Our training centre teaches robots everyday handling jobs and records the data. Fixed arms cannot go to the shelves, benches and doorways where that work is done.

Please design a wheeled humanoid robot with two arms and five-finger hands.

1. Number and cost: 40 a year, at a works cost of no more than €60,000 each.
2. Load: 3 kg in each hand at once, hooked by a handle or held in a full grasp. Slim, smooth bottles and tool handles are among the objects.
3. Working height: with that load, both palms must reach any height from 500 to 1,500 mm, at least 150 mm past the front of the base.
4. Passage: through a doorway 1,000 mm clear, and a full turn in an aisle of 1,400 mm. No more than 1,700 mm tall and 150 kg.
5. Floors: dry and indoors, with ramps of 1:12. At least 1.2 m/s on the level.
6. Supply: 48 V on board, and 2.5 hours on one charge at an average of 350 W.
7. Sight: a depth view of its work from head height, turning at least 75° to either side.
8. Safety: it can be stopped from behind and by radio. The wheels stop before it touches the leg of a person standing in its way. After a stop, one person can free an arm and push the robot clear.
9. Cables: none outside, where a shelf or a hand could catch them.
10. Service: one fitter can open the electronics in the base without taking down the upper body.
11. Maker: a small machine-building shop with two fitters, and no budget for production moulds.

The designer's answer:

**What shelves, doors and ramps ask**

1. **Load cases.** The arm is worst off with 3 kg hooked on the fingers, 130 mm past the wrist axis. The column is worst off with both loaded arms stretched forward; I estimate 350 N m at the ankle and 300 N m at the knee, still to be tested. On a 1:12 ramp, about 125 kg of robot and 6 kg of load need 131 × 9.81 × 0.083 = 107 N.

2. **A 900 mm square base.** It leaves 50 mm each side in the doorway. Four casters give a tipping line at least 310 mm ahead of the middle (345 less 35 mm trail). The battery hangs under the chassis to keep weight low.

3. **Two driven wheels near the middle.** They turn the robot in a 1,204 mm circle; car-type steering would need room to manoeuvre. Rigidly mounted wheels would hang 345/12/2 = 14 mm clear at the foot of a ramp, so each sits on a sprung arm with 23 mm of travel either way.

**A column that folds**

4. **Three hinges instead of a mast.** The shin is 270 mm and the thigh 215 mm. For this work the hip moves between 585 and 870 mm above the floor. A single telescope on the 295 mm deck would be 290 mm long when shut and would have to extend 285 mm, leaving only 5 mm of overlap to carry bending. It would also need a waist hinge.
   - Low: with the chest bowed 30°, the shoulders are 848 mm high and 240 mm ahead of the middle. A 560 mm arm reaches a palm height of 500 mm at 679 mm ahead, 229 mm past the base.
   - High: the shoulders are at 1,214 mm and 145 mm ahead. At 1,500 mm the palm is 626 mm ahead, 176 mm past the base.

5. **A bare gear set in the column.** The housed size-40 reducer is 160 mm across; the drums are 138 mm. I take the 135 mm bare set and make its sleeve and output hub. A crossed roller bearing carries the driven side and a ball bearing the other. The motor gives about 3.6 × 160 × 0.7 = 400 N m continuously, and the brake holds 5 × 160 = 800 N m. Ten M8 screws on a 72 mm circle each pass 650/0.036/10 = 1.8 kN at peak torque.

**Joints from a small family**

6. **Four drive sizes for fourteen joints.** Repeated housings, shafts and boards serve the cost aim better than a special drive for every axis. Wrist bend and neck pitch share one type of bought actuator. Both arms use the same pieces; only the hands are mirrored.

| Axis | Needs, N m | Rated / peak, N m |
|---|---|---|
| Ankle; knee; hip | 350; 300; about 210 (estimates) | 382 / 650 |
| Shoulder pitch, roll | 3 × 9.81 × 0.62 + 24 for the arm = 42 | 47 / 100 |
| Arm twist, elbow | 3 × 9.81 × 0.32 + 5 = 14 | 22 / 50 |
| Forearm twist, wrist bent 60° | about 4 | 5.4 / 14 |
| Wrist bend | 3 × 9.81 × 0.13 + 0.7 = 4.5 | 5 / 11 |
| Neck yaw; pitch | under 1; about 1 | 5.4 / 14; 5 / 11 |
| Finger knuckle | 3 × 9.81 / 4 × 0.038 = 0.28 | 0.5 / 1 |
| Drive wheel on the ramp | 107 / 2 × 0.0825 = 4.4 | 8 / 25 |

7. **Six actuators in each hand.** Each finger has one worm actuator at its knuckle, and crossed links curl the rest. The thumb has two. A motor at every joint would not fit: the actuator is 43 mm long and the middle segment 28 mm. Tendons from the forearm would be twisted through ±170° and would find no way through the wrist actuator. The worms hold a grasp without current.

**Stopping, and letting go**

8. **Stops.** Buttons on the back and the rear console, a radio receiver and a tilt switch act through a two-channel safety relay. Six scanners look out of slots 245 mm above the floor. Their forward field is 1.1 m, against an estimated 0.85 m needed at full speed.

9. **Separate releases.** Each arm has a held button, the wheels a guarded switch and the column a key. Shorted motor windings slow the column as it sinks.

**Cables through the axes**

10. **Hollow joints.** Leads run through ground tubes on the axes of the arm drives and neck yaw, and through hollow stubs in the column. Slack loops take up the twist at shoulder pitch, arm twist, forearm twist and neck yaw. Two 14 mm ports side by side keep the 48 V cores apart from the signal cables in the column.

**What the shop makes**

- *Milled plates and brackets:* 6061, or 7075 for most highly loaded links and the fingers. Flat faces and open pockets keep most to two set-ups; dowels set the links.
- *Turned housings, hubs and sleeves:* 6061, with 7075 for the column hubs and stubs. Rotor shafts are 42CrMo4 with ground seats.
- *Chassis, decks and skirts:* laser-cut aluminium. The skirts have rolled R100 corners; the rails and pedestal are sawn tube, welded.
- *Head, chest and arm covers:* printed resin, split into panels that fit the printer. At an assumed €5,000 a mould, twelve chest panels would cost €60,000, or €1,500 a robot in the first year.
- *Side pods:* vacuum-formed ABS, four a robot from two simple forms.
- *Grip surfaces:* rubber pads cut from sheet, and moulded fingertip caps.
- *Bought:* reducers, motors, brakes, servo drives, bearings, compact and finger actuators, hub wheels, casters, battery, scanners, camera, computers and safety gear.

**Order of assembly and service**

1. Build and test each joint on the bench.
2. Weld the chassis. Fit posts, casters, wheels, tray and electronics.
3. Bolt down the ankle, close the shin and fork round the thigh, and thread the trunk cables.
4. Slide in the battery; fit skirts, deck halves and pods.
5. Add torso, neck and head, then the arms from the shoulder outward.
6. Close the chest, set the zeros and test every range.

For service, the pods and their inner panels come off and the deck halves lift and slide away to front and rear round the column's foot, once the rear half's control cables are unplugged and the isolator's two cable lugs unscrewed. The front half goes first, so that drawing the main fuse, with the charger unplugged, makes both lugs dead.

**Check against the brief**

1. Number and cost: not costed. Quotes and shop hours must be totalled against €60,000, and must show whether two fitters can build 40 a year. The drive family, shared arm pieces and printed covers serve it.
2. Load: torque is sufficient on paper for hooked loads and full grasps, but not surely at the ankle (382 against 350 N m), shoulder (47 against 42 N m) and wrist bend (5 against 4.5 N m). About a tenth is too little on estimates, so these loads must be recalculated from weighed parts. Slim, smooth objects are expected to miss: I estimate that a 36 mm cylinder held by friction alone slips at 1.7 kg. To be tested. The finger actuators need more than 3/1.7 = 1.8 times the torque, by slower gearing, as the wrist passes only 4 A to the hand, and slip clutches set above 1.8 N m instead of 1.5. Whether so small a worm bears that must be checked; the wrist has only 0.5 N m to spare for their weight.
3. Working height: reach met, 229 mm past the base at the bottom and 176 mm at the top, against 150 mm. That the centre of mass stays within 160 mm there under load isn't shown; it has to be summed over the whole range of heights.
4. Passage: width met at 900 mm with arms drawn in, turning at 1,204 mm and height at 1,542 mm. Mass is about 125 kg, to be weighed.
5. Floors: speed met, 1.5 m/s. Ramp torque and wheel travel suffice. Grip is to be tested, and so is the tilt switch, which trips at 6° when the ramp alone is 4.8°.
6. Supply: 48 V met. 960 Wh / 350 W = 2.7 h when new, with little left for ageing; to be tested. The need is 2.5 × 350 = 875 Wh, so a loss of 9% makes it miss: a larger battery must go in.
7. Sight: turning met, ±90°. The view of the hands in low work is to be tested.
8. Safety: stop controls met. The releases are there; the force that moves a freed arm is to be tested. Stopping before a leg is to be tested. A foot alone is not seen, and there is no bumper. The scanners must sit under the chassis plate, about 130 mm up, to see a person lying down too; a 1:12 ramp meets their beams only 12 × 130 = 1,560 mm past its foot, beyond the field. Toes reach about 0.2 m ahead of a shin and the stop leaves 1.1 − 0.85 = 0.25 m, which is to be tested.
9. Cables: missed at each thumb, where a thin lead crosses about 35 mm in the open; met elsewhere. A flexible cover from hand to thumb must close over it and follow the thumb's swing of 80°; its shape has to be worked out.
10. Service: met for the electronics. Changing the battery also means removing the front skirt.
11. Maker: moulds missed by one small two-part rubber mould, for the fingertip caps; the pods need only two simple forms. The caps must be printed in soft resin instead, and their grip tested. Labour is not costed; the edges of skirts and battery tray are brushed by hand.

Also open: a column stop hit at full torque can make the screws of the shin's cross-ties slip, which is to be tested; dowels sized for drive and weight together, 650 + 350 = 1,000 N m, and for the blow of a stop met at speed, must hold them, and the screws must be checked for the pull that dowels cannot take. The column can move the centre of mass past the casters, so the controller limits it to 160 mm at rest and 100 mm under way. A safety-rated controller must watch the joint angles and the wheel speed, and beyond these limits brake every joint and stop the wheels; how these values reach it safely has to be worked out. The finger actuator is not a catalogue part, and at 3 W will probably give its rated torque at only half of the intended 90°/s; its maker and motor have to be settled before release.

The model that follows does not have the stronger grip, the lower scanners, the tipping guard, the shin's dowels, the covers over the thumb leads, the printed fingertip caps and the larger battery yet. We cannot release the robot before they are in.

design.py (build123d, millimetres) builds the pieces and their assembly, and ends with product, the parts list, where each made piece names the folder of its shop programs. Its other words: bodies: what moves as one, the first standing still; joins: how the copies of a body hold; joints: a tree, each at 0 in the pose drawn; stops: copies that meet at the end of a range; loops: pins that close a linkage; couples: gears, screws, belts and cables; rolls: how it runs on the floor; springs: their two ends; cables: drawn only; order: each copy with the way it comes from, and how far; show: about six seconds of the product at work; along: threaded on before the wire is fixed; yearly: how many are made in a year; spec: the ratings, loads, sizes and flows of such a product; drives: what moves each axis; tools: tool points with their payload. Part 1 of 5:

FILE: design.py
"""Wheeled dual-arm humanoid robot: a folding column on a differential base, two six-axis arms, five-finger hands."""

from collections import defaultdict
from contextlib import contextmanager
from dataclasses import dataclass
from functools import cache
from math import acos, atan2, cos, degrees, hypot, pi, radians, sin, tan
from typing import NamedTuple

from build123d import *


# ---------------------------------------------------------------- Skeleton
ANKLE_Y, ANKLE_Z = -75, 385
SHIN, THIGH = 270, 215
CHEST_AHEAD, CHEST_RISE = 70, 344  # hip axis to shoulder line
SHOULDER_X, UPPER_ARM, ELBOW_OFFSET, FOREARM = 270, 300, 12, 190
NECK_Y, NECK_Z, NECK = -8, 26, 77  # yaw flange from the shoulder line; yaw flange to pitch axis

# Pose, from the straight column and the hanging arm. Side -1 is the robot's right.
ANKLE_POSE, KNEE_POSE, HIP_POSE, YAW_POSE, FINGER_POSE = -41, 87, -46, -4, 10
ARM_POSE = {-1: dict(pitch=15, roll=12, twist=8, elbow=68, turn=-30, bend=-9),
            1: dict(pitch=9, roll=6, twist=7, elbow=67, turn=-23, bend=-7)}
SIDES = {-1: "right", 1: "left"}

# Ranges, counted in the same way. The base would tip with the centre of mass 310 mm from its middle, and its far casters unload at 200 mm.
# The controller keeps it within 160 mm at rest and 100 mm under way, where a full stop adds 87 mm; the tilt sensor stops the robot at 6 degrees
ANKLE_RANGE, KNEE_RANGE, HIP_RANGE, OVERRUN = (-70, 30), (0, 130), (-91, 44), 3
ARM_RANGE = dict(pitch=(-170, 170), roll=(-15, 120), twist=(-170, 170), elbow=(0, 125), turn=(-170, 170), bend=(-60, 60))
YAW_RANGE, NOD_RANGE, FINGER_RANGE, THUMB_RANGE, SWING_RANGE = (-90, 90), (-30, 30), (0, 90), (0, 60), (0, 80)

# ---------------------------------------------------------------- Fits and threads
SLIP, PRESS, BOND = 0.04, 0.02, 0.06  # on the diameter: pilots, press fits, bonded seats
HEAVY_PRESS = 0.03  # over 30 mm across, where sizes scatter more
K5, RETAINED = 0.01, 0.03  # bearing rings: tight on a ground shaft, and with play for retaining compound
PIN_TIGHT, PIN_SLIP, PIN_PLAY = -0.01, 0.02, 0.03  # reamed holes for m6 pins: pressed in, located, running
EDGE_BREAK = 0.3  # on cut edges that a hand meets
DOWEL = {2: (6, 2.5), 3: (8, 3), 4: (10, 4), 5: (14, 7)}  # ISO 2338 m6: length, and how much of it stands out
PITCH = {2: 0.4, 3: 0.5, 4: 0.7, 5: 0.8, 6: 1, 8: 1.25, 10: 1.5}
CLEARANCE = {2: 2.4, 3: 3.4, 4: 4.5, 5: 5.5, 6: 6.6, 8: 9, 10: 11, 2.2: 2.6, 2.9: 3.4, 3.5: 4}
COUNTERBORE = {2: 4.4, 3: 6.2, 4: 8.2, 5: 9.8, 6: 11.2, 8: 14.5, 2.2: 4.8, 2.9: 6.2, 3.5: 7.4}
CAP_HEAD = {2: (3.8, 1.5), 3: (5.5, 2.5), 4: (7, 3), 5: (8.5, 4), 6: (10, 5), 8: (13, 6), 10: (16, 8)}  # ISO 4762: head, key
BUTTON_HEAD = {3: (5.7, 1.65, 2), 5: (9.5, 2.75, 3), 10: (17.5, 5.5, 6)}  # ISO 7380: head, height, key
PAN_HEAD = {2.2: (4.2, 1.83), 2.9: (5.5, 2.41), 3.5: (6.6, 2.9)}
LENGTHS = (4, 5, 6, 8, 10, 12, 16, 20, 25, 30, 35, 40, 45, 50, 55, 60, 65, 70, 75)
TAPPING_LENGTHS = (6.5, 9.5, 13, 16, 19)
UP, DOWN, FRONT, BACK, LEFT, RIGHT = (0, 0, 1), (0, 0, -1), (0, -1, 0), (0, 1, 0), (1, 0, 0), (-1, 0, 0)
PLUS_X, MINUS_X, PLUS_Y, MINUS_Y = LEFT, RIGHT, BACK, FRONT
STANDING = (Align.CENTER, Align.CENTER, Align.MIN)


# ---------------------------------------------------------------- Drawing aids
def frame(origin, z, x=None):
    return Plane(origin=origin, x_dir=x, z_dir=z).location


def point(place, p=(0, 0, 0)):
    return (place * Pos(*p)).position


def heading(place, v):
    return point(place, v) - point(place)


def polar(r, angle):
    return r * cos(radians(angle)), r * sin(radians(angle))


def ring(pcd, count, z=0, start=0):
    return [(*polar(pcd / 2, start + 360 * k / count), z) for k in range(count)]


def grid(xs, ys, zs):
    return [(x, y, z) for x in xs for y in ys for z in zs]


def both(v):
    return (-v, v)


def outline(corners):
    """A face through corners (x, y); a third value rounds the corner, or chamfers it if it is negative."""
    marks, edges = [], []
    for k, (x, y, *cut) in enumerate(corners):
        at, size = Vector(x, y), cut[0] if cut else 0
        back, on = ((Vector(*c[:2]) - at).normalized() for c in (corners[k - 1], corners[(k + 1) % len(corners)]))
        half = acos(max(-1, min(1, back.dot(on)))) / 2
        run = size / tan(half) if size > 0 else -size
        marks.append((at + back * run, at + on * run, size > 0 and at + (back + on).normalized() * (size / sin(half) - size)))
    for (start, end, crown), (onward, _, _) in zip(marks, marks[1:] + marks[:1]):
        if (end - start).length > 1e-6:
            edges.append(Edge.make_three_point_arc(start, crown, end) if isinstance(crown, Vector) else Edge.make_line(start, end))
        if (onward - end).length > 1e-6:
            edges.append(Edge.make_line(end, onward))
    face = Face(Wire(edges))
    return face if face.normal_at().Z > 0 else -face


def belt(wheels):
    """The face inside a belt laid anticlockwise round wheels (x, y, r); it runs outside of those with a negative r."""
    pairs = list(zip(wheels, wheels[1:] + wheels[:1]))
    normals = [degrees(atan2(b[1] - a[1], b[0] - a[0]) - acos((a[2] - b[2]) / hypot(b[0] - a[0], b[1] - a[1]))) for a, b in pairs]
    rim, edges = lambda wheel, angle: Vector(*wheel[:2]) + Vector(*polar(wheel[2], angle)), []
    for k, (wheel, onward) in enumerate(pairs):
        if wheel[2]:
            wrap = (normals[k] - normals[k - 1]) % 360 - 360 * (wheel[2] < 0)
            edges.append(Edge.make_three_point_arc(*(rim(wheel, normals[k - 1] + wrap * f) for f in (0, 0.5, 1))))
        edges.append(Edge.make_line(rim(wheel, normals[k]), rim(onward, normals[k])))
    return Face(Wire(edges))


def inset(wheels, by):
    return [(x, y, r - by) for x, y, r in wheels]


def oblong(x0, x1, y0, y1, r=0):
    return outline([(x0, y0, r), (x1, y0, r), (x1, y1, r), (x0, y1, r)])


def disc(d, x=0, y=0):
    return Pos(x, y) * Face(Wire.make_circle(d / 2))


def slot(a, b, width):
    return belt([(*a, width / 2), (*b, width / 2)])


def sheet_plane(axis, at):
    """Sketches across x are drawn in (y, z), across y in (x, z), across z in (x, y)."""
    return {"x": Plane.YZ.offset(at), "y": Plane.XZ.offset(-at), "z": Plane.XY.offset(at)}[axis]


def pad(sketch, axis, start, end, mode=Mode.ADD):
    """Extrudes a sketch along an axis from start to end."""
    extrude(sheet_plane(axis, start) * sketch, amount=end - start, dir={"x": PLUS_X, "y": PLUS_Y, "z": UP}[axis], mode=mode)


def pocket(sketch, axis, start, end):
    pad(sketch, axis, start, end, Mode.SUBTRACT)


def turned(corners, axis="z", mode=Mode.ADD):
    """Revolves a profile of corners (radius, place along the axis)."""
    plane = {"z": Plane.XZ, "x": Plane(origin=(0, 0, 0), x_dir=PLUS_Y, z_dir=DOWN), "y": Plane.XY}[axis]
    revolve(plane * outline(corners), {"x": Axis.X, "y": Axis.Y, "z": Axis.Z}[axis], mode=mode)


def holes(points, way, d, depth, mode=Mode.SUBTRACT):
    with Locations(*(frame(p, way) for p in points)):
        Cylinder(d / 2, depth, align=STANDING, mode=mode)


def bosses(points, way, d, height):
    holes(points, way, d, height, Mode.ADD)


def round_edges(part, axis, at, radius):
    """Rounds the outer edges of the faces that lie across an axis at that place."""
    faces = [f for f in part.faces().filter_by(axis) if abs(f.center().dot(axis.direction) - at) < 1e-4]
    fillet([e for f in faces for e in f.outer_wire().edges()], radius)


def break_edges(sheet, thickness):
    """Chamfers the cut edges on both sides of a bent sheet."""
    skins = [f for f in sheet.faces() if 2 * f.area > thickness * sum(e.length for e in f.edges())]
    rims = [e for f in skins for e in f.edges()]
    chamfer([e for e in rims if rims.count(e) == 1], EDGE_BREAK)


class Bolts(NamedTuple):
    """A pattern of screws: where they enter, their way, the thread, and the thickness that they pass before it."""
    points: list
    way: tuple
    size: float
    thick: float
    sink: float = 0
    head: str = "ISO4762"
    reach: float = 0

    def at(self, depth):
        return [Vector(p) + Vector(self.way) * depth for p in self.points]

    def moved(self, place):
        return self._replace(points=[point(place, p) for p in self.points], way=heading(place, self.way))

    @property
    def engaged(self):
        return self.reach or 2 * self.size

    @property
    def length(self):
        stock = TAPPING_LENGTHS if self.head == "TAPPING" else LENGTHS
        return max(n for n in stock if n <= self.thick - self.sink + self.engaged + 1e-6)


def clear(*patterns):
    """Clearance holes, with their counterbores or countersinks."""
    for b in patterns:
        holes(b.points, b.way, CLEARANCE[b.size], b.thick)
        if b.sink:
            holes(b.points, b.way, COUNTERBORE[b.size], b.sink)
        if b.head == "ISO10642":
            with Locations(*(frame(p, b.way) for p in b.at(-0.5))):
                Cone(1.12 * b.size + 0.5, b.size / 2, 0.62 * b.size + 0.5, align=STANDING, mode=Mode.SUBTRACT)


def tap(*patterns):
    """Threads at their major diameter over a deeper core hole; pilot holes for screws in plastic."""
    for b in patterns:
        if b.head == "TAPPING":
            holes(b.at(b.thick), b.way, round(0.8 * b.size, 1), b.engaged + 1)
        else:
            holes(b.at(b.thick), b.way, b.size, b.engaged + 2 * PITCH[b.size])
            holes(b.at(b.thick), b.way, round(b.size - PITCH[b.size] + 0.01, 1), b.engaged + 4 * PITCH[b.size])


def threads(*patterns):
    """The tapped holes of a bought unit."""
    return [{"male": False, "d": b.size, "pitch": PITCH[b.size], "from": a, "to": z}
            for b in patterns for a, z in zip(b.at(b.thick), b.at(b.thick + b.engaged + 2 * PITCH[b.size]))]


class Dowels(NamedTuple):
    """Dowel pins: where they cross the joint's face, the way into the piece that they are pressed in, and their diameter."""
    points: list
    way: tuple
    d: float

    def moved(self, place):
        return self._replace(points=[point(place, p) for p in self.points], way=heading(place, self.way))


def reamed(points, way, d, depth):
    """A blind reamed hole over its deeper pilot hole."""
    holes(points, way, d, depth)
    holes(points, way, round(d - 0.2, 1), depth + 2)


def dowel_seats(*patterns, fit=PIN_TIGHT):
    for p in patterns:
        length, stand = DOWEL[p.d]
        reamed(p.points, p.way, p.d + fit, length - stand)


def dowel_holes(*patterns):
    for p in patterns:
        reamed(p.points, -Vector(p.way), p.d + PIN_SLIP, DOWEL[p.d][1] + 0.5)


def other_hand(part, plane):
    with BuildPart() as piece:
        add(part)
        mirror(about=plane, mode=Mode.REPLACE)
    return piece.part


# ---------------------------------------------------------------- Standard parts
def make_screw(head, size, length):
    r = size / 2
    with BuildPart() as screw:
        if head == "ISO4762":
            (across, key), top = CAP_HEAD[size], size
            turned([(0, -length), (r, -length, -0.12 * size), (r, 0), (across / 2, 0), (across / 2, top, -0.08 * size), (0, top)])
        elif head == "ISO7380":
            across, top, key = BUTTON_HEAD[size]
            turned([(0, -length), (r, -length, -0.12 * size), (r, 0), (across / 2, 0), (across / 2, 0.15 * top), (0.45 * across, 0.4 * top), (0.2 * across, top), (0, top)])
        elif head == "ISO10642":
            top, key = 0, CAP_HEAD[size][1] - 0.5
            turned([(0, -length), (r, -length, -0.1 * size), (r, -0.62 * size), (1.12 * size, 0), (0, 0)])
        else:
            (across, top), key = PAN_HEAD[size], 0.6 * size
            turned([(0, -length), (0.1 * size, -length), (r, 0.8 * size - length), (r, 0), (across / 2, 0), (across / 2, 0.58 * top), (0.33 * across, top), (0, top)])
        with BuildSketch(Plane.XY.offset(top)):
            RegularPolygon(key / 2, 6, major_radius=False)
        extrude(amount=-0.4 * size, mode=Mode.SUBTRACT)
    return screw.part


def make_lock_nut():
    """ISO 7040 M8."""
    with BuildPart() as nut:
        turned([(4, 0), (7.5, 0, -0.8), (7.5, 6.8, -0.8), (6.1, 6.8), (6.1, 9.2, -0.9), (4, 9.2)])
        with BuildSketch():
            RegularPolygon(6.5, 6, major_radius=False)
        extrude(amount=9.2, mode=Mode.INTERSECT)
    return nut.part


def make_pin(d, length):
    with BuildPart() as pin:
        turned([(0, 0), (d / 2, 0, -d / 10), (d / 2, length, -d / 10), (0, length)])
    return pin.part


def make_ring(bore, outside, width):
    with BuildPart() as piece:
        turned([(bore / 2, 0), (outside / 2, 0), (outside / 2, width), (bore / 2, width)])
    return piece.part


# ISO 15 ball bearings, and the thin crossed roller bearing RA 9008; two rings, no balls, rollers or seals
BEARINGS = {6802: (15, 24, 5), 6804: (20, 32, 7), 6805: (25, 37, 7), 6807: (35, 47, 7), 6810: (50, 65, 7), 9008: (90, 106, 8)}


def make_inner_ring(number):
    bore, outside, width = BEARINGS[number]
    return make_ring(bore, bore + 0.32 * (outside - bore), width)


def make_outer_ring(number):
    bore, outside, width = BEARINGS[number]
    return make_ring(bore + 0.32 * (outside - bore) + 0.5, outside, width)


def rolling_row(number, mode):
    (bore, outside, width), play = BEARINGS[number], 0.05 * (mode == Mode.SUBTRACT)
    turned([(r, width / 2 + z) for r, z in ((bore / 2 + 1, -1.5 - play), (outside / 2 - 2 + play, -1.5 - play), (outside / 2 - 2 + play, 1.5 + play), (bore / 2 + 1, 1.5 + play))], mode=mode)


def make_column_inner_ring(number):
    with BuildPart() as piece:
        add(make_inner_ring(number))
        rolling_row(number, Mode.ADD)
    return piece.part


def make_column_outer_ring(number):
    with BuildPart() as piece:
        add(make_outer_ring(number))
        rolling_row(number, Mode.SUBTRACT)
    return piece.part


# ---------------------------------------------------------------- Joint drives
# Each is drawn along z, with its output face at z = 0 and its body below.
# Teeth, rollers, windings and magnets of the bought parts are left out
CASE_FACE, SPIGOT, BELL_SPIGOT, TUBE_SEAT, PILOT_DEPTH = 3, 4, 2, 5, 2.5
WASHER, BOARD, BOARD_POSTS, POWER_STAGE, ENCODER_W, V_RING_STRETCH = 0.6, 1.6, 4, 2, 3, 0.25


@dataclass(frozen=True)
class Drive:
    name: str
    size: int  # of the strain wave gear: its pitch diameter in tenths of an inch
    ratio: int
    rated: float  # N m at the output
    peak: float
    watts: int
    gear: tuple  # diameter, length, output flange, its pilot
    case: tuple  # screws round the gear: circle, count, first angle, thread, engagement
    output: tuple  # circle, count, thread, first angle
    pin: tuple  # the dowel on that circle: diameter, angle
    rear: tuple  # screws through the end bell, likewise
    housing: tuple  # diameter, spigot, bore of the bell, length in all
    motor: tuple  # stator diameter, length, rotor diameter
    bearing: int
    bush: tuple  # between rotor shaft and cable tube: outside diameter, length
    tube: tuple  # diameter as ground; diameter and wall as bought
    v_ring: tuple  # section, fitted height
    brake: tuple  # diameter, length, screw circle, N m
    phase: tuple  # each of the motor's three PTFE leads: mm2, diameter
    socket: float  # height of the servo drive's sockets
    grams: tuple  # gear, stator, rotor, brake, servo drive

    @property
    def stations(self):
        """Depths of the housing's front and rear faces, the bell's floor, the brake's back and the bell's rim."""
        width = BEARINGS[self.bearing][2]
        rear = self.gear[1] + width + self.motor[1] + 4
        return self.gear[1], rear, rear + width, rear + width + self.brake[1], self.housing[3]

    @property
    def flange_depth(self):
        return 2 * self.output[2] + 4 * PITCH[self.output[2]] + 2

    @property
    def shaft_end(self):
        """Diameter on which wave generator and brake hub are pressed."""
        d = BEARINGS[self.bearing][0] - 1
        return d + (HEAVY_PRESS if d > 30 else PRESS)

    @property
    def cup(self):
        return round(self.size * 1.27)

    def case_bolts(self, plate=0, sink=0):
        pcd, count, start, size, reach = self.case
        return Bolts(ring(pcd, count, plate - CASE_FACE, start), DOWN, size, self.gear[1] - CASE_FACE + plate, sink, reach=reach)

    def output_bolts(self, plate=0, sink=0):
        pcd, count, size, start = self.output
        return Bolts(ring(pcd, count, plate, start), DOWN, size, plate, sink)

    def bell_bolts(self, plate=0, sink=0):
        (pcd, count, start, size, reach), (_, rear, _, _, end) = self.rear, self.stations
        return Bolts(ring(pcd, count, -end - plate, start), UP, size, end - rear + plate, sink, reach=reach)

    @property
    def board_bolts(self):
        thick = self.brake[1] + BOARD_POSTS + BOARD
        return Bolts(ring(self.brake[2], 3, -self.stations[2] - thick, 60), UP, 3, thick, reach=BEARINGS[self.bearing][2] + 1.5)

    @property
    def output_dowel(self):
        return Dowels(ring(self.output[0], 1, 0, self.pin[1]), DOWN, self.pin[0])

    @property
    def tube_bore(self):
        return self.tube[1] - 2 * self.tube[2]

    @property
    def lead_hole(self):
        return self.phase[1] + 0.9

    def leads(self, z):
        """Where the motor's three leads pass the bell's floor and the brake, each in a hole of its own."""
        r = self.brake[2] / 2
        return [(*polar(r, 120 + k * degrees((self.lead_hole + 1.5) / r)), z) for k in (-1, 0, 1)]


# The column's gear is the bare long-cup set of size 40 (CSG-40-160-2A: ring gear 135 across, 382 N m rated, 841 peak) in the maker's own sleeve and output bearing,
# for the housed unit is 160 across. Reaching out with the payload asks 350 N m of the ankle and 300 of the knee; the motor gives 3.6 N m for good,
# 400 N m at the joint, and the drive's current limit sets the peak. The brake holds 800 N m. The other three gears are flat housed units.
COLUMN = Drive("Column", 40, 160, 382, 650, 750, (135, 62, 90, 50), (120, 16, 11.25, 8, 12), (72, 10, 8, 0), (5, 54), (125, 8, 22.5, 5, 10.5), (138, 104, 115, 141),
               (105, 20, 72), 6807, (28, 12), (25, 25.4, 1.5), (4, 6), (90, 16, 78, 5), (4, 3.2), 8, (1700, 750, 290, 520, 110))
SHOULDER = Drive("Shoulder", 25, 100, 47, 100, 250, (85, 37, 62, 30), (79, 8, 0, 3, 8), (48, 8, 5, 22.5), (3, 180), (79, 4, 22.5, 3, 8), (85, 66, 73, 96),
                 (70, 18, 44), 6805, (17, 10), (15, 15.875, 1.5), (3, 4.5), (66, 12, 58, 1.2), (1, 1.8), 5, (1200, 240, 75, 190, 45))
ARM = Drive("Arm", 20, 100, 22, 50, 150, (70, 30, 48, 24), (64, 8, 0, 3, 8.5), (36, 6, 4, 30), (3, 0), (64, 4, 22.5, 3, 8.5), (70, 53, 58, 83),
            (56, 14, 35), 6804, (16, 8), (14, 14.287, 1), (3, 4.5), (54, 10, 47, 0.6), (0.75, 1.6), 5, (650, 125, 40, 110, 30))
SMALL = Drive("Small", 14, 100, 5.4, 14, 60, (55, 25, 35, 16), (49, 6, 0, 3, 8.5), (26, 6, 3, 0), (2, 30), (49, 4, 15, 3, 8.5), (55, 38, 43, 70),
              (42, 12, 26), 6802, (11, 6), (9, 9.525, 0.75), (3, 4.5), (41, 8, 34.5, 0.2), (0.34, 1.2), 5, (350, 60, 18, 50, 18))
DRIVES = (COLUMN, SHOULDER, ARM, SMALL)
FLANGE_D, FLANGE_T, FLANGE_PCD = 110, 8, 98  # the shoulder housing's mounting flange
FLANGE_BOLTS = Bolts(ring(FLANGE_PCD, 6, -SHOULDER.gear[1], 30), DOWN, 5, FLANGE_T, reach=12)
LINER = (8, 10, 19)  # keeps the cables off the metal behind a small drive's output
GUARD_WALL, GUARD_SPIGOT, GUARD_LIP, GUARD_EDGES = 0.5, 5, 2.5, (0.2, 0.8)  # the flared bush in the rear end of each cable tube that carries leads
CLIP_BORE, CLIP_W, CLIP_T, CLIP_REACH, CLIP_SPACER = 4.5, 6, 1, 7, (3.2, 5, 18)  # holds a lead between its slack loop and its plug
RING_GEAR_W, CUP_FACE, CUP_WALL, CUP_BOSS = 21, 11, 0.6, (32, 66, 4)  # the column's gear set: width of the ring, depth of the cup's boss, its bore, diameter and thickness
CUP_BOLTS = Bolts(ring(50, 8, -CUP_FACE - CUP_BOSS[2], 22.5), UP, 10, CUP_BOSS[2], reach=12)  # at 36 kN each they hold 1080 N m by friction
SHORTING_RELAY = (21, 35, 17.4, 13.5)  # on the column's servo drives: from and to the axis, width, height
TRUNK_PORT, TRUNK_PORT_DEPTH, TRUNK_PORTS = 14, 131, both(8)  # two ports side by side all up the column: one for power, one for signals


def case_pilot(m):
    return m.gear[2] + 6


def make_housing(m):
    (d, spigot, _, _), (_, seat, width), (front, rear, *_) = m.housing, BEARINGS[m.bearing], m.stations
    stator, nose, race = m.motor[0] / 2, (spigot - SLIP) / 2, (seat + RETAINED) / 2
    flange = [(FLANGE_D / 2, -front, -0.5), (FLANGE_D / 2, -front - FLANGE_T, -0.5), (d / 2, -front - FLANGE_T)] if m is SHOULDER else [(d / 2, -front, -0.5)]
    with BuildPart() as housing:
        turned([(seat / 2 - 1.5, SPIGOT - front, -0.5), (nose, SPIGOT - front, -0.5), (nose, -front), *flange, (d / 2, -rear, -0.3),
                (stator, -rear, -0.5), (stator, -front - width - 1), (stator - 2, -front - width - 1), (stator - 2, -front - width),
                (race, -front - width, -0.5), (race, -front), (seat / 2 - 1.5, -front)])
        tap(m.case_bolts(), m.bell_bolts())
        if m is SHOULDER:
            clear(FLANGE_BOLTS)
    return housing.part


def make_bell(m):
    (d, _, bore, _), (_, seat, width), (_, rear, floor, _, end) = m.housing, BEARINGS[m.bearing], m.stations
    nose, top, seat = (m.motor[0] - SLIP) / 2, BELL_SPIGOT - rear, seat + RETAINED  # the bearing slides, and is bonded under the washer's preload
    with BuildPart() as bell:
        turned([(seat / 2, top, -0.5), (nose, top, -0.5), (nose, -rear), (d / 2, -rear, -0.15), (d / 2, -end, -0.5), (bore / 2, -end, -0.4),
                (bore / 2, -floor), (seat / 2 - 2, -floor), (seat / 2 - 2, top - width - WASHER), (seat / 2, top - width - WASHER)])
        clear(m.bell_bolts())
        tap(m.board_bolts)
        holes(m.leads(top), DOWN, m.lead_hole, width + BELL_SPIGOT)
        if m is COLUMN:
            holes(grid([d / 2], TRUNK_PORTS, [-TRUNK_PORT_DEPTH]), MINUS_X, TRUNK_PORT, (d - bore) / 2 + 4)
    return bell.part


def make_rotor_shaft(m):
    (seat, _, width), (front, rear, floor, brake, _), (bush, long) = BEARINGS[m.bearing], m.stations, m.bush
    r, end, middle, tip, bore = (seat + K5) / 2, m.shaft_end / 2, (seat + 3 - BOND) / 2, -m.flange_depth - m.v_ring[1], (bush - 0.5) / 2
    with BuildPart() as shaft:
        turned([(bore, tip), (end, tip, -0.4), (end, SPIGOT + 1 - front), (r, SPIGOT - 0.5 - front), (r, -front - width),
                (middle, -front - width, -0.3), (middle, BELL_SPIGOT - rear, -0.3), (r, BELL_SPIGOT - rear), (r, 1.5 - floor), (end, -floor),
                (end, -brake - 3, -0.4), (bush / 2, -brake - 3), (bush / 2, long - brake - 3), (bore, long - brake - 3)])
    return shaft.part


def tube_length(m):
    return m.stations[3] + BOARD_POSTS + BOARD + 1 - TUBE_SEAT


def make_cable_tube(m):
    """Turns with the output, and runs in a bush in the rotor shaft's tail; carries the output encoder's ring and keeps the cables off the rotor."""
    return make_ring(m.tube_bore, m.tube[0], tube_length(m))


def make_tube_bush(m):
    """Sold oversize, drawn as pressed in"""
    return make_ring(m.tube[0] + SLIP, *m.bush)


def make_v_ring(m):
    """Stretched on the cable tube; its lip runs on the faces of rotor shaft and wave generator, and keeps the grease out of the hollow shaft."""
    r, (section, high) = m.tube[0] / 2 - V_RING_STRETCH, m.v_ring
    with BuildPart() as seal:
        turned([(r, 0), (r + section, 0), (r + section, -0.5 * high), (r + 0.35 * section, -0.55 * high), (r + section, -0.9 * high), (r + section, -high),
                (r + 0.85 * section, -high), (r, -0.62 * high)])
    return seal.part


def guard_radii(m):
    return m.tube_bore / 2 + 0.04, m.tube[0] / 2 + 2.5


def make_tube_guard(m):
    """Pressed into the cable tube's rear end, which is z = 0: the leads bend over its flare and never meet the steel rim."""
    (seat, rim), (lead_in, edge) = guard_radii(m), GUARD_EDGES
    with BuildPart() as guard:
        turned([(seat - GUARD_WALL, GUARD_SPIGOT), (seat, GUARD_SPIGOT, -lead_in), (seat, 0), (rim, 0), (rim, -GUARD_LIP, edge), (seat - GUARD_WALL, -GUARD_LIP, GUARD_LIP)])
    return guard.part


def make_lead_clip():
    """Drawn round its screw, and shut on the lead."""
    eye = CLIP_REACH, CLIP_T + CLIP_BORE / 2
    with BuildPart() as clip:
        pad(oblong(-CLIP_W / 2, CLIP_REACH, 0, 2 * CLIP_T) + disc(CLIP_BORE + 2 * CLIP_T, *eye) - disc(CLIP_BORE, *eye), "y", *both(CLIP_W / 2))
        holes([(0, 0, 0)], UP, CLIP_SPACER[0], 2 * CLIP_T)
    return clip.part


def make_cable_liner():
    return make_ring(*LINER)


def make_circular_spline(m):
    """The reducer's case: ring gear, and outer race of the crossed roller bearing."""
    d, length, flange, _ = m.gear
    race, pilot, deep = flange / 2 + 0.05, (case_pilot(m) - SLIP) / 2, m.flange_depth
    with BuildPart() as case:
        turned([(race, -0.5), (pilot, -0.5, -0.4), (pilot, -CASE_FACE), (d / 2, -CASE_FACE, -0.3), (d / 2, -length, -0.3), (m.housing[1] / 2, -length),
                (m.housing[1] / 2, SPIGOT + 0.5 - length), (m.cup + 0.05, SPIGOT + 0.5 - length), (m.cup + 0.05, 1.5 - deep), (race, 1.5 - deep),
                (race, 2.45 - deep), (race + 2.5, 2.45 - deep), (race + 2.5, -3.45), (race, -3.45)])
        clear(m.case_bolts())
    return case.part


def make_flexspline(m):
    """The reducer's output: flange with the inner race, and the thin cup."""
    (_, length, flange, pilot), tube, deep = m.gear, m.tube[0], m.flange_depth
    with BuildPart() as output:
        turned([(pilot / 2, 0), (flange / 2, 0, -0.3), (flange / 2, -3.5), (flange / 2 + 2.5, -3.5), (flange / 2 + 2.5, 2.5 - deep), (flange / 2, 2.5 - deep),
                (flange / 2, 1 - deep), (m.cup, 1 - deep), (m.cup, SPIGOT + 1 - length), (m.cup - 0.6, SPIGOT + 1 - length), (m.cup - 0.6, -deep),
                ((tube + BOND) / 2, -deep), ((tube + BOND) / 2, -TUBE_SEAT), (m.tube_bore / 2, -TUBE_SEAT), (m.tube_bore / 2, -PILOT_DEPTH), (pilot / 2, -PILOT_DEPTH)])
        tap(m.output_bolts())
        dowel_seats(m.output_dowel)
    return output.part


def make_column_ring_gear():
    (d, length, *_), spigot, teeth = COLUMN.gear, COLUMN.housing[1] / 2, COLUMN.cup + 0.05
    with BuildPart() as gear:
        turned([(teeth, RING_GEAR_W - length), (d / 2, RING_GEAR_W - length, -0.6), (d / 2, -length, -0.3), (spigot, -length), (spigot, SPIGOT + 0.5 - length), (teeth, SPIGOT + 0.5 - length)])
        clear(COLUMN.case_bolts())
    return gear.part


def make_column_cup():
    """The column's flexspline: its boss is screwed to the hub from inside."""
    (bore, boss, thick), r, mouth = CUP_BOSS, COLUMN.cup, SPIGOT + 1 - COLUMN.gear[1]
    floor = -CUP_FACE - thick
    with BuildPart() as cup:
        turned([(bore / 2, -CUP_FACE, -0.5), (boss / 2, -CUP_FACE), (boss / 2, floor + CUP_WALL), (r, floor + CUP_WALL, 2), (r, mouth), (r - CUP_WALL, mouth),
                (r - CUP_WALL, floor, 2 - CUP_WALL), (bore / 2, floor)])
        clear(CUP_BOLTS)
    return cup.part


def make_wave_generator(m):
    return make_ring(BEARINGS[m.bearing][0] - 1, 2 * m.cup - 1.3, m.gear[1] - SPIGOT - 1 - m.flange_depth - m.v_ring[1])


def make_stator(m):
    return make_ring(m.motor[2] + 1, m.motor[0] - BOND, m.motor[1])


def make_rotor(m):
    return make_ring(BEARINGS[m.bearing][0] + 3, m.motor[2], m.motor[1])


def make_shaft_seal(m):
    bore, seat, _ = BEARINGS[m.bearing]
    with BuildPart() as seal:
        turned([(seat / 2 - 1.5, 0), (seat / 2 - 1.5, 3), (bore / 2, 3), (bore / 2, 2), (seat / 2 - 2.5, 2), (seat / 2 - 2.5, 0)])
    return seal.part


def make_wave_washer(m):
    """Drawn without its waves, at its fitted height"""
    seat = BEARINGS[m.bearing][1]
    return make_ring(seat - 4.6, seat - 0.3, WASHER)


def make_brake_magnet(m):
    (d, length, pcd, _), hub, floor = m.brake, BEARINGS[m.bearing][0] / 2 + 2.1, m.stations[2]
    with BuildPart() as brake:
        turned([(hub, -floor), (d / 2, -floor), (d / 2, -floor - length), (hub, -floor - length), (hub, -floor - 3.6),
                (pcd / 2 - 3, -floor - 3.6), (pcd / 2 - 3, -floor - 1.4), (hub, -floor - 1.4)])
        clear(m.board_bolts)
        holes(m.leads(-floor), DOWN, m.lead_hole, length)
    return brake.part


def make_brake_disc(m):
    """The disc slides on a splined hub, which is pressed on the shaft; drawn as one"""
    (_, length, pcd, _), r, floor = m.brake, BEARINGS[m.bearing][0] / 2, m.stations[2]
    with BuildPart() as friction:
        turned([(r - 0.5, -floor), (r + 2, -floor), (r + 2, -floor - 1.5), (pcd / 2 - 3.5, -floor - 1.5), (pcd / 2 - 3.5, -floor - 3.5),
                (r + 2, -floor - 3.5), (r + 2, -floor - length - 0.5), (r - 0.5, -floor - length - 0.5)])
    return friction.part


def make_motor_encoder(m):
    """Smaller than the brake's hub, so that the brake comes off over it."""
    bore = BEARINGS[m.bearing][0]
    return make_ring(bore - 1 + BOND, bore + 3.6, 2.2)


def make_output_encoder(m):
    """Flush with the tube's end, and read on its rim from the servo drive's bore: the drive lifts off over it."""
    return make_ring(m.tube[0] + RETAINED, m.tube[0] + 6, ENCODER_W)


def make_servo_drive(m):
    """Ring-shaped drive on three posts, with the heads of both encoders, its power stage and two keyed sockets."""
    d, pcd, back = m.brake[0], m.brake[2], -m.stations[3]
    top, inner = back - BOARD_POSTS - BOARD, m.tube[0] / 2 + 5
    with BuildPart() as drive:
        pad(disc(d) - disc(m.tube[0] + 7), "z", top, top + BOARD)
        bosses(ring(pcd, 3, back, 60), DOWN, 5.6, BOARD_POSTS)
        for angle, high in ((0, m.socket), (120, POWER_STAGE), (240, m.socket)):
            pad(Rot(Z=angle) * oblong(inner, d / 2 - 3, -d / 7, d / 7), "z", top - high, top)
        clear(m.board_bolts)
    return drive.part


def make_shorting_relay():
    """Its two closed contacts join the motor's three leads until the drive, with power on and torque allowed, feeds its coil."""
    (start, end, width, height), top = SHORTING_RELAY, -COLUMN.stations[3] - BOARD_POSTS - BOARD
    with BuildPart() as relay:
        pad(oblong(-end, -start, *both(width / 2), 0.5), "z", top - height, top)
    return relay.part


# The compact actuator of wrist and neck, bought whole
COMPACT_D, COMPACT_L, COMPACT_FLANGE, COMPACT_BORE, COMPACT_RATING = 40, 46, 26, 7, (5, 11)
COMPACT_PILOT, COMPACT_DOWEL, COMPACT_SOCKET = (10, 1.5), Dowels(ring(18, 1, 0, 180), DOWN, 3), 8  # in its output: recess, pin, depth of the through leads' socket


def compact_output_bolts(plate=0, sink=0):
    return Bolts(ring(18, 4, plate, 45), DOWN, 3, plate, sink)


def compact_case_bolts(plate=0, sink=0):
    return Bolts(ring(32, 4, -COMPACT_L - plate, 45), UP, 3, plate, sink)


def make_compact_case():
    r = COMPACT_FLANGE / 2 + 0.05
    with BuildPart() as case:
        turned([(r, -1), (COMPACT_D / 2, -1, -1), (COMPACT_D / 2, -COMPACT_L, -0.5), (0, -COMPACT_L), (0, -12.05),
                (r + 2, -12.05), (r + 2, -3.95), (r, -3.95)])
        tap(compact_case_bolts())
    return case.part


def make_compact_output():
    r, (pilot, deep) = COMPACT_FLANGE / 2, COMPACT_PILOT
    with BuildPart() as output:
        turned([(pilot / 2, 0, -0.3), (r, 0, -0.3), (r, -4), (r + 2, -4), (r + 2, -12), (0, -12), (0, -COMPACT_SOCKET), (COMPACT_BORE / 2, -COMPACT_SOCKET),
                (COMPACT_BORE / 2, -deep - 0.5), (pilot / 2, -deep - 0.5)])
        tap(compact_output_bolts())
        dowel_seats(COMPACT_DOWEL, fit=PIN_PLAY)  # its pin is set in retaining compound, which spares the small output bearing the press
    return output.part


# ---------------------------------------------------------------- Base
BASE, BASE_R, SKIRT_Z, DECK_Z, SEAM = 900, 100, 50, 295, 2
SKIRT_T, DECK_T, PANEL_T, TRAY_T = 1.9, 3.04, 1.9, 2.66
ARCH_Y, ARCH_TAIL, ARCH_RISE, SEAM_R = 170, -150, 16, 22
GRIP_Y, GRIP_Z, GRIP_L, GRIP_H, GRIP_DEPTH = 138, 244, 134, 30, 22
WINDOW_Z, WINDOW_L, WINDOW_H = 247, 104, 30
CHANNEL, POD_GAP, POD_WALL_H, POD_H, POD_LEAN, POD_BEVEL, POD_T = 460, 1.5, 104, 120, 10, 32, 3
RIB_YS, RIB_T, RIB_W, PANEL_X, PANEL_FLANGE = (-394, -30, 30, 394), 14, 60, 234, 30
PEG_X, PEG_D = 247, 8
DECK_HOLE, DECK_HOLE_D = (-35, -270), 8  # in the channel's floor, ahead of the column
CHASSIS, CHASSIS_Z, CHASSIS_T = 880, 160, 6.35
CHASSIS_TOP = CHASSIS_Z + CHASSIS_T
RAIL, RAIL_WALL, CROSS_RAIL = 38.1, 3, 660
PEDESTAL, PEDESTAL_WALL, PEDESTAL_TOP = 152.4, 6.35, (240, 220, 20)
POST_D, CLEAT, CLEAT_WALL, CLEAT_L = 19.05, 25.4, 3, 60
CASTER_X, CASTER_Y, CASTER_D, CASTER_W, CASTER_TRAIL, CASTER_SWIVEL = 255, 345, 125, 50, 35, 80
WHEEL_X, WHEEL_Y, WHEEL_D, WHEEL_W = 385, 10, 165, 50
# The drive wheels rise and drop 23 mm; the foot of a 1:12 ramp asks 14.3. Each bears on the floor with 230 N, and with 180 N there.
SWING_X, SWING_T, SWING_REACH, SWING_TRAVEL, PIVOT_Z, PIVOT_D = 337, 28, 190, 7, 70, 12
SWING_HORN, BLOCK_T, BLOCK_W, PIVOT_L, BUSH_L = 45, 16, 60, 50, 25
SPRING_D, SPRING_WIRE, SPRING_COILS, SPRING_FITTED, SPRING_FREE, SPRING_SEAT, SPRING_ARM = 23, 3.2, 14, 80, 113, 6, 120
BATTERY, TRAY_FLANGE = (280, 400, 86), 28
CONSOLE_W, CONSOLE_Y, CONSOLE_D, CONSOLE_H = 150, 375, 90, 62
FOOT_PLATE, FOOT_STEP, FOOT_T, FOOT_RIM = (270, 300), (236, 200), 12, 5
POWER_BOARD, POWER_BOARD_AT, STANDOFF = (110, 80), (-250, -120), 10
POWER_PLUGS = {"brake": (16, 28, 10), "left wheel": (-2, 28, 10), "right wheel": (-20, 28, 10), "hands": (-38, 28, 10),
               "bus minus": (39, -26, 12), "bus plus": (39, -7.5, 12), "column plus": (39, 7.5, 12), "column minus": (39, 26, 12)}  # four plugs, four studs for ring lugs: x, y, height
MOTOR_CABLE = (270, 20)  # its hole in the chassis
LIFTING_HOLES = grid(both(375), both(370), [CHASSIS_Z])  # for the hooks of a hoist

PIVOT = Pos(0, WHEEL_Y - SWING_REACH, PIVOT_Z)
PIVOT_DROP, AXLE_RISE, SPRING_Y = CHASSIS_Z - PIVOT_Z, WHEEL_D / 2 - PIVOT_Z, WHEEL_Y - SWING_REACH + SPRING_ARM
POSTS = grid(both(180), both(300), [0]) + grid(both(350), both(320), [0])
PROPS = [*grid(both(95), both(425), [0]), *grid(both(245), both(425), [0]), *grid(both(63), [-245], [0]), *grid(both(180), (-140, 0), [0]),
         *grid(both(128), [110], [0]), *grid(both(165), [205], [0]), *grid(both(325), [0], [0]), (0, 311, 0)]  # further posts, on which the deck only rests: it bears a person
DECK_BOLTS = Bolts([(x, y, DECK_Z) for x, y, _ in POSTS], DOWN, 5, DECK_T, head="ISO7380", reach=11)
POST_BOLTS = Bolts([(x, y, CHASSIS_Z) for x, y, _ in POSTS + PROPS], UP, 5, CHASSIS_T)
CASTER_PLATE_T = 4
CASTER_BOLTS = Bolts(grid(both(40), both(30), [CHASSIS_TOP]), DOWN, 8, CHASSIS_T + CASTER_PLATE_T, reach=10)
CASTERS = [Pos(x, y) for x in both(CASTER_X) for y in both(CASTER_Y)]
CLEATS = [Rot(Z=turn) * place for turn in (0, 180) for place in (
    *(Pos(x, SKIRT_T - BASE / 2, CHASSIS_TOP) for x in both(200)),
    Pos(BASE / 2 - SKIRT_T, -45, CHASSIS_TOP) * Rot(Z=90), Pos(SKIRT_T - BASE / 2, -45, CHASSIS_TOP) * Rot(Z=-90))]
CLEAT_BOLTS = Bolts([(0, 17, CLEAT_WALL)], DOWN, 4, CLEAT_WALL, reach=7)  # from above, with the deck off: the skirts come off while the robot stands on its wheels
BLOCKS = [Pos(side * SWING_X, 0, 0) * PIVOT * Rot(Z=turn) * Pos(-(SWING_T + BLOCK_T) / 2 - 0.2, 0) for side in SIDES for turn in (0, 180)]
BLOCK_BOLTS = Bolts(grid([0], both(20), [PIVOT_DROP + CHASSIS_T]), DOWN, 8, CHASSIS_T)
HUB_BOLTS = Bolts([(-SWING_T / 2, SWING_REACH + y, AXLE_RISE + z) for y, z, _ in ring(36, 4, 0, 45)], PLUS_X, 6, SWING_T)
TRAY_Z = CHASSIS_Z - BATTERY[2] - 6
TRAY_X = BATTERY[0] / 2 + 0.4
TRAY_BOLTS = Bolts(grid(both(TRAY_X + 19), (-170, 20, 170), [CHASSIS_Z - TRAY_T]), UP, 6, TRAY_T, reach=7.5)
BATTERY_BOLTS = [Bolts(grid([side * (TRAY_X + TRAY_T)], both(180), [TRAY_Z + 40]), (-side, 0, 0), 5, TRAY_T + 0.4, head="ISO7380") for side in SIDES]
FOOT_BOLTS = Bolts(grid((-100, -35, 35, 100), both(85), [FOOT_T]), DOWN, 10, FOOT_T, head="ISO7380", reach=18)
PANEL_BOLTS = Bolts(grid([PANEL_X + 19], (-350, -100, 100, 350), [DECK_Z + PANEL_T]), DOWN, 4, PANEL_T + DECK_T, reach=5)
RIB_BOLTS = Bolts([(PANEL_X, y, DECK_Z + 17) for y in both(RIB_YS[-1])], PLUS_X, 3.5, PANEL_T, head="TAPPING", reach=12)
CONSOLE_BOLTS = Bolts(grid(both(CONSOLE_W / 2 - 9), [CONSOLE_Y - 25, CONSOLE_Y + 25], [DECK_Z - DECK_T]), UP, 3.5, DECK_T, head="TAPPING", reach=12)
POWER_BOARD_HOLES = grid(both(POWER_BOARD[0] / 2 - 5), both(POWER_BOARD[1] / 2 - 5), [0])
POWER_BOARD_PLACE = Pos(*POWER_BOARD_AT, CHASSIS_TOP + STANDOFF)
STANDOFF_BOLTS = Bolts([point(POWER_BOARD_PLACE, (x, y, 0)) for x, y, _ in POWER_BOARD_HOLES], DOWN, 3, STANDOFF, reach=5)
CONTROLS = {"Stop button": (32, 22, "mushroom"), "Start button": (24, 4, "flat"), "Charge socket": (26, 6, "flat"), "Reset button": (24, 4, "flat"),
            "Brake release button": (28, 12, "shroud"), "Wheel release switch": (28, 12, "shroud"), "Column release switch": (26, 5, "key")}  # head, its height and kind
CONSOLE_CONTROLS = {"Start button": -51, "Stop button": -17, "Charge socket": 17, "Wheel release switch": 51}  # x
DECK_CONTROLS, SWITCH_KEY = {"Isolator": (140, 398), "Column release switch": (-140, 398)}, (18, 4, 14)  # beside the console; the bow of a key
ISOLATOR, ISOLATOR_NECK, ISOLATOR_STUDS = (50, 42), 14, (8, 26, 18)  # body: diameter, length; studs: thread, pitch, length
CONTROL_HOLE, CONTROL_Z, CONTROL_DEPTH = 22.3, 30, 36
SENSOR = (90, 25, 25)  # stereo depth camera
SENSOR_BOLTS = Bolts(grid(both(22.5), [0], [-4]), UP, 3, 4, reach=4.5)
SCANNER, SCANNER_EARS, SCANNER_WINDOW, SCANNER_FLOOR = (126, 43, 54), (160, 4), (96, 22, 2), 2  # body, ears, window; the wall that it looks through
SCANNER_BOLTS = Bolts(grid(both(74), [0], [-SCANNER_EARS[1]]), UP, 3.5, SCANNER_EARS[1], head="TAPPING", reach=9)

# Bought electrics on the chassis: size, then places
ELECTRICS = {"Motion computer": ((120, 170, 55), [(0, 200)]), "Wheel driver": ((70, 100, 32), [(-215, 110), (215, 110)]),
             "Contactor": ((44, 46, 55), [(185, -70), (250, -70)]), "Main fuse": ((26, 62, 30), [(208, -175)]),
             "Safety relay": ((100, 70, 80), [(270, -252)]), "Converter 24 V": ((60, 80, 25), [(-245, -250)]),
             "Converter 12 V": ((60, 80, 25), [(-245, 245)]), "Brake resistor": ((40, 90, 22), [(250, 245)]),
             "Fuse block": ((40, 50, 30), [(145, -240)]), "Precharge resistor": ((20, 40, 15), [(217, -5)]), "Signal block": ((44, 50, 22), [(-139, 265)]),
             "Radio stop receiver": ((50, 70, 30), [(325, 140)]), "Tilt sensor": ((30, 40, 15), [(-325, 140)]),
             "Precharge relay": ((22, 50, 45), [(255, -162)]), "Wheel brake relay": ((22, 50, 45), [(205, 250)])}


def feet_bolts(size):
    return Bolts(grid([0], both(size[1] / 2 + 6), [3]), DOWN, 4, 3, reach=7)


def make_chassis_plate():
    with BuildPart() as plate:
        with BuildSketch(Plane.XY.offset(CHASSIS_Z)):
            RectangleRounded(CHASSIS, CHASSIS, BASE_R - 10)
            with Locations([(x, WHEEL_Y) for x in both(WHEEL_X + 2)]):
                RectangleRounded(WHEEL_W + 12, 144, 10, mode=Mode.SUBTRACT)
            with Locations([(x, 258) for x in both(350)]):
                RectangleRounded(80, 90, 15, mode=Mode.SUBTRACT)
            with Locations((0, -245), (0, ANKLE_Y), (0, 200)):
                RectangleRounded(100, 120, 15, mode=Mode.SUBTRACT)
            with Locations([(x, MOTOR_CABLE[1]) for x in both(MOTOR_CABLE[0])] + [(x, y) for x, y, _ in LIFTING_HOLES]):
                Circle(PORT_D / 2, mode=Mode.SUBTRACT)
        extrude(amount=CHASSIS_T)
        clear(POST_BOLTS, *(CASTER_BOLTS.moved(p) for p in CASTERS), *(BLOCK_BOLTS.moved(p) for p in BLOCKS))
        tap(*(CLEAT_BOLTS.moved(p) for p in CLEATS))
        tap(TRAY_BOLTS, STANDOFF_BOLTS._replace(reach=CHASSIS_T), *(feet_bolts(size).moved(Pos(*p, CHASSIS_TOP)) for size, places in ELECTRICS.values() for p in places))
        holes([(x, SPRING_Y, CHASSIS_Z) for x in both(SWING_X)], UP, CLEARANCE[6], CHASSIS_T)
    return plate.part


def box_tube(size, wall, length):
    with BuildPart() as tube:
        pad(oblong(*both(size / 2), *both(size / 2)) - oblong(*both(size / 2 - wall), *both(size / 2 - wall)), "z", 0, length)
    return tube.part


def make_long_rail():
    return box_tube(RAIL, RAIL_WALL, 2 * CASTER_Y - RAIL)


def make_cross_rail():
    return box_tube(RAIL, RAIL_WALL, CROSS_RAIL)


PEDESTAL_H, PEDESTAL_PORT, PORT_D = DECK_Z - PEDESTAL_TOP[2] - CHASSIS_TOP, (0, PEDESTAL / 2, 62), 25


def make_pedestal():
    with BuildPart() as pedestal:
        add(box_tube(PEDESTAL, PEDESTAL_WALL, PEDESTAL_H))
        holes([PEDESTAL_PORT], FRONT, PORT_D, PEDESTAL_WALL)
    return pedestal.part


def make_grommet():
    r, t = PORT_D / 2, PEDESTAL_WALL
    with BuildPart() as bush:
        turned([(r - 2, 2, 0.8), (r + 2, 2, 0.8), (r + 2, 0), (r, 0), (r, -t), (r + 0.6, -t), (r - 0.5, -t - 2.5), (r - 2, -t - 2.5)])
    return bush.part

def make_pedestal_top():
    w, d, t = PEDESTAL_TOP
    with BuildPart() as top:
        pad(oblong(*both(w / 2), *both(d / 2), 12), "z", -t, 0)
        pocket(oblong(-68, 68, -60, 60, 20), "z", -t, 0)
        tap(FOOT_BOLTS)
    return top.part


def make_deck_post():
    length = DECK_Z - DECK_T - CHASSIS_TOP
    with BuildPart() as post:
        turned([(0, 0), (POST_D / 2, 0, -0.5), (POST_D / 2, length, -0.5), (0, length)])
        tap(Bolts([(0, 0, 0)], UP, 5, 0, reach=11), Bolts([(0, 0, length)], DOWN, 5, 0, reach=11))
    return post.part


def deck_half(way):
    """Front (-1) or rear (1): with the pods off, each slides away from the foot plate and lays the electrics open."""
    with BuildPart() as deck:
        with BuildSketch(Plane.XY.offset(DECK_Z - DECK_T)):
            RectangleRounded(BASE - 2 * SKIRT_T - 1, BASE - 2 * SKIRT_T - 1, BASE_R - SKIRT_T - 0.5)
            with Locations((0, ANKLE_Y)):
                RectangleRounded(FOOT_PLATE[0] + 2, FOOT_PLATE[1] + 2, 7, mode=Mode.SUBTRACT)
            with Locations((0, CONSOLE_Y - 10)):
                RectangleRounded(CONSOLE_W - 34, 50, 10, mode=Mode.SUBTRACT)
            with Locations([(x, y) for x in both(335) for y in both(175)]):  # under the pods
                RectangleRounded(100, 240, 30, mode=Mode.SUBTRACT)
            add(oblong(*both(BASE), *sorted((way * 0.3, way * BASE))), mode=Mode.INTERSECT)
        extrude(amount=DECK_T)
        clear(DECK_BOLTS, CONSOLE_BOLTS)
        holes(grid(both(PEG_X), RIB_YS, [DECK_Z]), DOWN, PEG_D + 0.6, DECK_T)
        holes([(*DECK_HOLE, DECK_Z)], DOWN, DECK_HOLE_D, DECK_T)
        holes([(*p, DECK_Z) for p in DECK_CONTROLS.values()], DOWN, CONTROL_HOLE, DECK_T)
        for turn in (0, 180):
            holes(PANEL_BOLTS.moved(Rot(Z=turn)).points, DOWN, CLINCH[0], PANEL_BOLTS.thick)
    return deck.part


def make_front_deck():
    return deck_half(-1)


def make_rear_deck():
    return deck_half(1)


CLINCH = (5.4, 7.9, 2)  # M4 self-clinching nut: shank, body, its height


def make_clinch_nut():
    shank, body, height = CLINCH
    with BuildPart() as nut:
        turned([(2, -0.9), (shank / 2, -0.9), (shank / 2, 0), (body / 2, 0), (body / 2, height), (2, height)])
    return nut.part


def skirt_arch(front):
    """Corners of the relief over the drive wheel, from the seam outward, in (distance from the middle, z)."""
    top = SKIRT_Z + ARCH_RISE
    return [(0, top + SEAM_R + 1), (SEAM / 2, top + SEAM_R + 1), (SEAM / 2, top, SEAM_R), (40, top), (-ARCH_TAIL, SKIRT_Z)] if front else [(0, top), (ARCH_Y, top, 5), (ARCH_Y, SKIRT_Z)]


def skirt(front):
    """Half of the skirt before its edges are broken, drawn as the front one."""
    half, inner = BASE / 2, BASE / 2 - SKIRT_T
    with BuildPart() as piece:
        pad(outline([(-half, -SEAM / 2), (-half, -half, BASE_R), (half, -half, BASE_R), (half, -SEAM / 2), (inner, -SEAM / 2),
                     (inner, -inner, BASE_R - SKIRT_T), (-inner, -inner, BASE_R - SKIRT_T), (-inner, -SEAM / 2)]), "z", SKIRT_Z, DECK_Z)
        pocket(outline([(0, SKIRT_Z), *((-y, *rest) for y, *rest in skirt_arch(front))]), "x", -half, half)
        pocket(oblong(-GRIP_Y - GRIP_L / 2, -GRIP_Y + GRIP_L / 2, GRIP_Z - GRIP_H / 2, GRIP_Z + GRIP_H / 2, 10), "x", -half, half)
        pocket(oblong(*both(WINDOW_L / 2), WINDOW_Z - WINDOW_H / 2, WINDOW_Z + WINDOW_H / 2, WINDOW_H / 2), "y", -half, -inner)
    return piece.part


def make_front_skirt():
    with BuildPart() as piece:
        add(skirt(True))
        break_edges(piece, SKIRT_T)
    return piece.part


def make_rear_skirt():
    with BuildPart() as piece:
        add(skirt(False))
        break_edges(piece, SKIRT_T)
    return piece.part


def make_skirt_cleat():
    with BuildPart() as cleat:
        pad(outline([(0, 0), (CLEAT, 0), (CLEAT, CLEAT_WALL), (CLEAT_WALL, CLEAT_WALL), (CLEAT_WALL, CLEAT), (0, CLEAT)]), "x", *both(CLEAT_L / 2))
        clear(CLEAT_BOLTS)
    return cleat.part


BEZEL_DEPTH, BEZEL_LIP = 12, 2
GRIP_SCANNER, BEZEL_SCANNER = Pos(0, 0, -GRIP_DEPTH - SCANNER_FLOOR), Pos(0, 0, -BEZEL_DEPTH)
GRIPS = [frame((side * (BASE / 2 - SKIRT_T), -GRIP_Y, GRIP_Z), (side, 0, 0), BACK) for side in SIDES]
BEZEL = frame((0, SKIRT_T - BASE / 2, WINDOW_Z), FRONT, LEFT)


def scanner_window(play=0):
    return oblong(*both(SCANNER_WINDOW[0] / 2 + play), *both(SCANNER_WINDOW[1] / 2 + play), 6 + play)


def make_grip():
    """A cup behind a slot in the skirt, whose floor is a scanner's window; z = 0 is the skirt's inner face."""
    rim = lambda grow: oblong(*both(GRIP_L / 2 + grow), *both(GRIP_H / 2 + grow), 10 + grow)
    with BuildPart() as grip:
        pad(rim(2), "z", -GRIP_DEPTH - SCANNER_FLOOR, 0)
        pad(rim(7), "z", -6, 0)
        pad(rim(-0.2), "z", 0, SKIRT_T - 0.4)
        bosses([(x, y, 0) for x, y, _ in SCANNER_BOLTS.points], DOWN, 13, GRIP_DEPTH + SCANNER_FLOOR)
        pocket(rim(-2), "z", -GRIP_DEPTH, SKIRT_T)
        pocket(scanner_window(0.3), "z", -GRIP_DEPTH - SCANNER_FLOOR, 0)
        tap(SCANNER_BOLTS.moved(GRIP_SCANNER))
    return grip.part


def make_sensor_bezel():
    """Lines the slot in the skirt, and carries a scanner on its back."""
    rim = lambda grow: oblong(*both(WINDOW_L / 2 + grow), *both(WINDOW_H / 2 + grow), WINDOW_H / 2 + grow)
    with BuildPart() as bezel:
        pad(oblong(*both(SCANNER_EARS[0] / 2), *both(WINDOW_H / 2 + 7), 12), "z", -BEZEL_DEPTH, 0)
        pad(rim(-0.2), "z", 0, BEZEL_LIP)
        pocket(rim(-2.5), "z", -3, BEZEL_LIP)
        pocket(oblong(-47, 22, -10, 10, 9), "z", -BEZEL_DEPTH, 0)
        pocket(oblong(26, 47, -10, 10, 9), "z", -BEZEL_DEPTH, 0)
        pocket(scanner_window(0.3), "z", -BEZEL_DEPTH, -5)
        tap(SCANNER_BOLTS.moved(BEZEL_SCANNER))
    return bezel.part


def make_safety_scanner():
    """z = 0 is the face that it is screwed on by."""
    (w, h, deep), (ears, thick) = SCANNER, SCANNER_EARS
    with BuildPart() as scanner:
        pad(oblong(*both(w / 2), *both(h / 2), 4), "z", -deep, 0)
        pad(oblong(*both(ears / 2), -9, 9, 4), "z", -thick, 0)
        pad(scanner_window(), "z", 0, SCANNER_WINDOW[2])
        clear(SCANNER_BOLTS)
    return scanner.part


def make_depth_camera():
    w, d, h = SENSOR
    with BuildPart() as camera:
        pad(oblong(*both(w / 2), 0, h, 10), "y", *both(d / 2))
        holes([(x, -d / 2, h / 2) for x in (-30, -8, 12, 33)], BACK, 9, 0.6)
        tap(SENSOR_BOLTS)
    return camera.part


def pod_section(wall):
    """Corners of the pod's side and roof, (distance from the centre of its corner, z), wall inside its skin."""
    foot, lean, bevel = DECK_Z + POD_GAP, atan2(POD_LEAN, POD_WALL_H), atan2(POD_H - POD_WALL_H, POD_BEVEL)
    side = lambda z: BASE_R - (z - foot) * tan(lean) - wall / cos(lean)
    slope = lambda r: foot + POD_WALL_H + (BASE_R - POD_LEAN - r) * tan(bevel) - wall / cos(bevel)
    eaves = (slope(side(foot)) - foot) / (1 - tan(lean) * tan(bevel)) + foot
    roof = foot + POD_H - wall
    return [(side(foot), foot), (side(eaves), eaves, 12 - wall), (side(eaves) - (roof - eaves) / tan(bevel), roof, 25 - wall)]


def pod_body(wall, inner_x, end_y, below=0):
    """The front left pod as a solid, wall inside its skin."""
    corners, centre = pod_section(wall), BASE / 2 - BASE_R
    foot, roof = corners[0][1] - below, corners[-1][1]
    corners[0] = (corners[0][0] + below * POD_LEAN / POD_WALL_H, foot)
    section = outline([(0, foot), *corners, (0, roof)])
    with BuildPart() as body:
        pad(oblong(inner_x, centre, -centre, end_y), "z", foot, roof)
        pad(Pos(centre, 0) * section, "y", -centre, end_y)
        extrude(Pos(inner_x, -centre) * Rot(Z=-90) * (Plane.XZ * section), amount=centre - inner_x, dir=PLUS_X)
        revolve(Pos(centre, -centre) * Rot(Z=-90) * (Plane.XZ * section), Axis((centre, -centre, 0), UP), 90)
    return body.part


def make_left_pod():
    """Front left, and rear right."""
    with BuildPart() as pod:
        add(pod_body(0, CHANNEL / 2, -SEAM / 2))
        add(pod_body(POD_T, CHANNEL / 2 - 1, 0, 1), mode=Mode.SUBTRACT)
    return pod.part


def make_right_pod():
    return other_hand(make_left_pod(), Plane.YZ)


def panel_outline():
    """The pod's inner panel, in (y, z), without its flange."""
    edge = [(BASE / 2 - BASE_R + r, *rest) for r, *rest in pod_section(POD_T + 1)]
    return [*edge, *((-y, *rest) for y, *rest in reversed(edge))]


PANEL_FLANGES = tuple((y - 20, y + 20) for _, y, _ in PANEL_BOLTS.points)
PANEL_BEND = 2


def make_pod_panel():
    corners, top = panel_outline(), DECK_Z + PANEL_T + PANEL_BEND
    with BuildPart() as panel:
        pad(outline(corners), "x", PANEL_X, PANEL_X + PANEL_T)
        for start, end in PANEL_FLANGES:
            pocket(oblong(start - 2, end + 2, DECK_Z, top + 2), "x", PANEL_X, PANEL_X + PANEL_T)
            pad(outline([(PANEL_X, top + 2), (PANEL_X, DECK_Z, PANEL_BEND + PANEL_T), (PANEL_X + PANEL_FLANGE, DECK_Z), (PANEL_X + PANEL_FLANGE, DECK_Z + PANEL_T),
                         (PANEL_X + PANEL_T, DECK_Z + PANEL_T, PANEL_BEND), (PANEL_X + PANEL_T, top + 2)]), "y", start, end)
        clear(PANEL_BOLTS, RIB_BOLTS)
    return panel.part


def make_pod_rib():
    """Bonded under the pod's roof; its peg stands in the deck, and at the ends it takes the screw that comes through the panel."""
    x, roof = PANEL_X + PANEL_T, DECK_Z + POD_GAP + POD_H - POD_T
    with BuildPart() as rib:
        pad(outline([(x, DECK_Z), (x + 20, DECK_Z), (x + 20, roof - 45, 20), (x + RIB_W, roof - 6), (x + RIB_W, roof), (x, roof)]), "y", *both(RIB_T / 2))
        bosses([(PEG_X, 0, DECK_Z)], DOWN, PEG_D, 8)
        tap(RIB_BOLTS._replace(points=[(PANEL_X, 0, DECK_Z + 17)]))
    return rib.part


def make_console():
    rim = lambda by: oblong(*both(CONSOLE_W / 2 - by), CONSOLE_Y - CONSOLE_D / 2 + by, CONSOLE_Y + CONSOLE_D / 2 - by, 10 - by)
    with BuildPart() as console:
        pad(rim(0), "z", DECK_Z, DECK_Z + CONSOLE_H)
        round_edges(console, Axis.Z, DECK_Z + CONSOLE_H, 4)
        pocket(rim(3), "z", DECK_Z, DECK_Z + CONSOLE_H - 3)
        for x, y, _ in CONSOLE_BOLTS.points:
            pad(oblong(x - 6.5, x + 6.5, y - 5, y + 5, 1), "z", DECK_Z, DECK_Z + 15)
        holes([(x, CONSOLE_Y + CONSOLE_D / 2, DECK_Z + CONTROL_Z) for x in CONSOLE_CONTROLS.values()], FRONT, CONTROL_HOLE, 4)
        tap(CONSOLE_BOLTS)
    return console.part
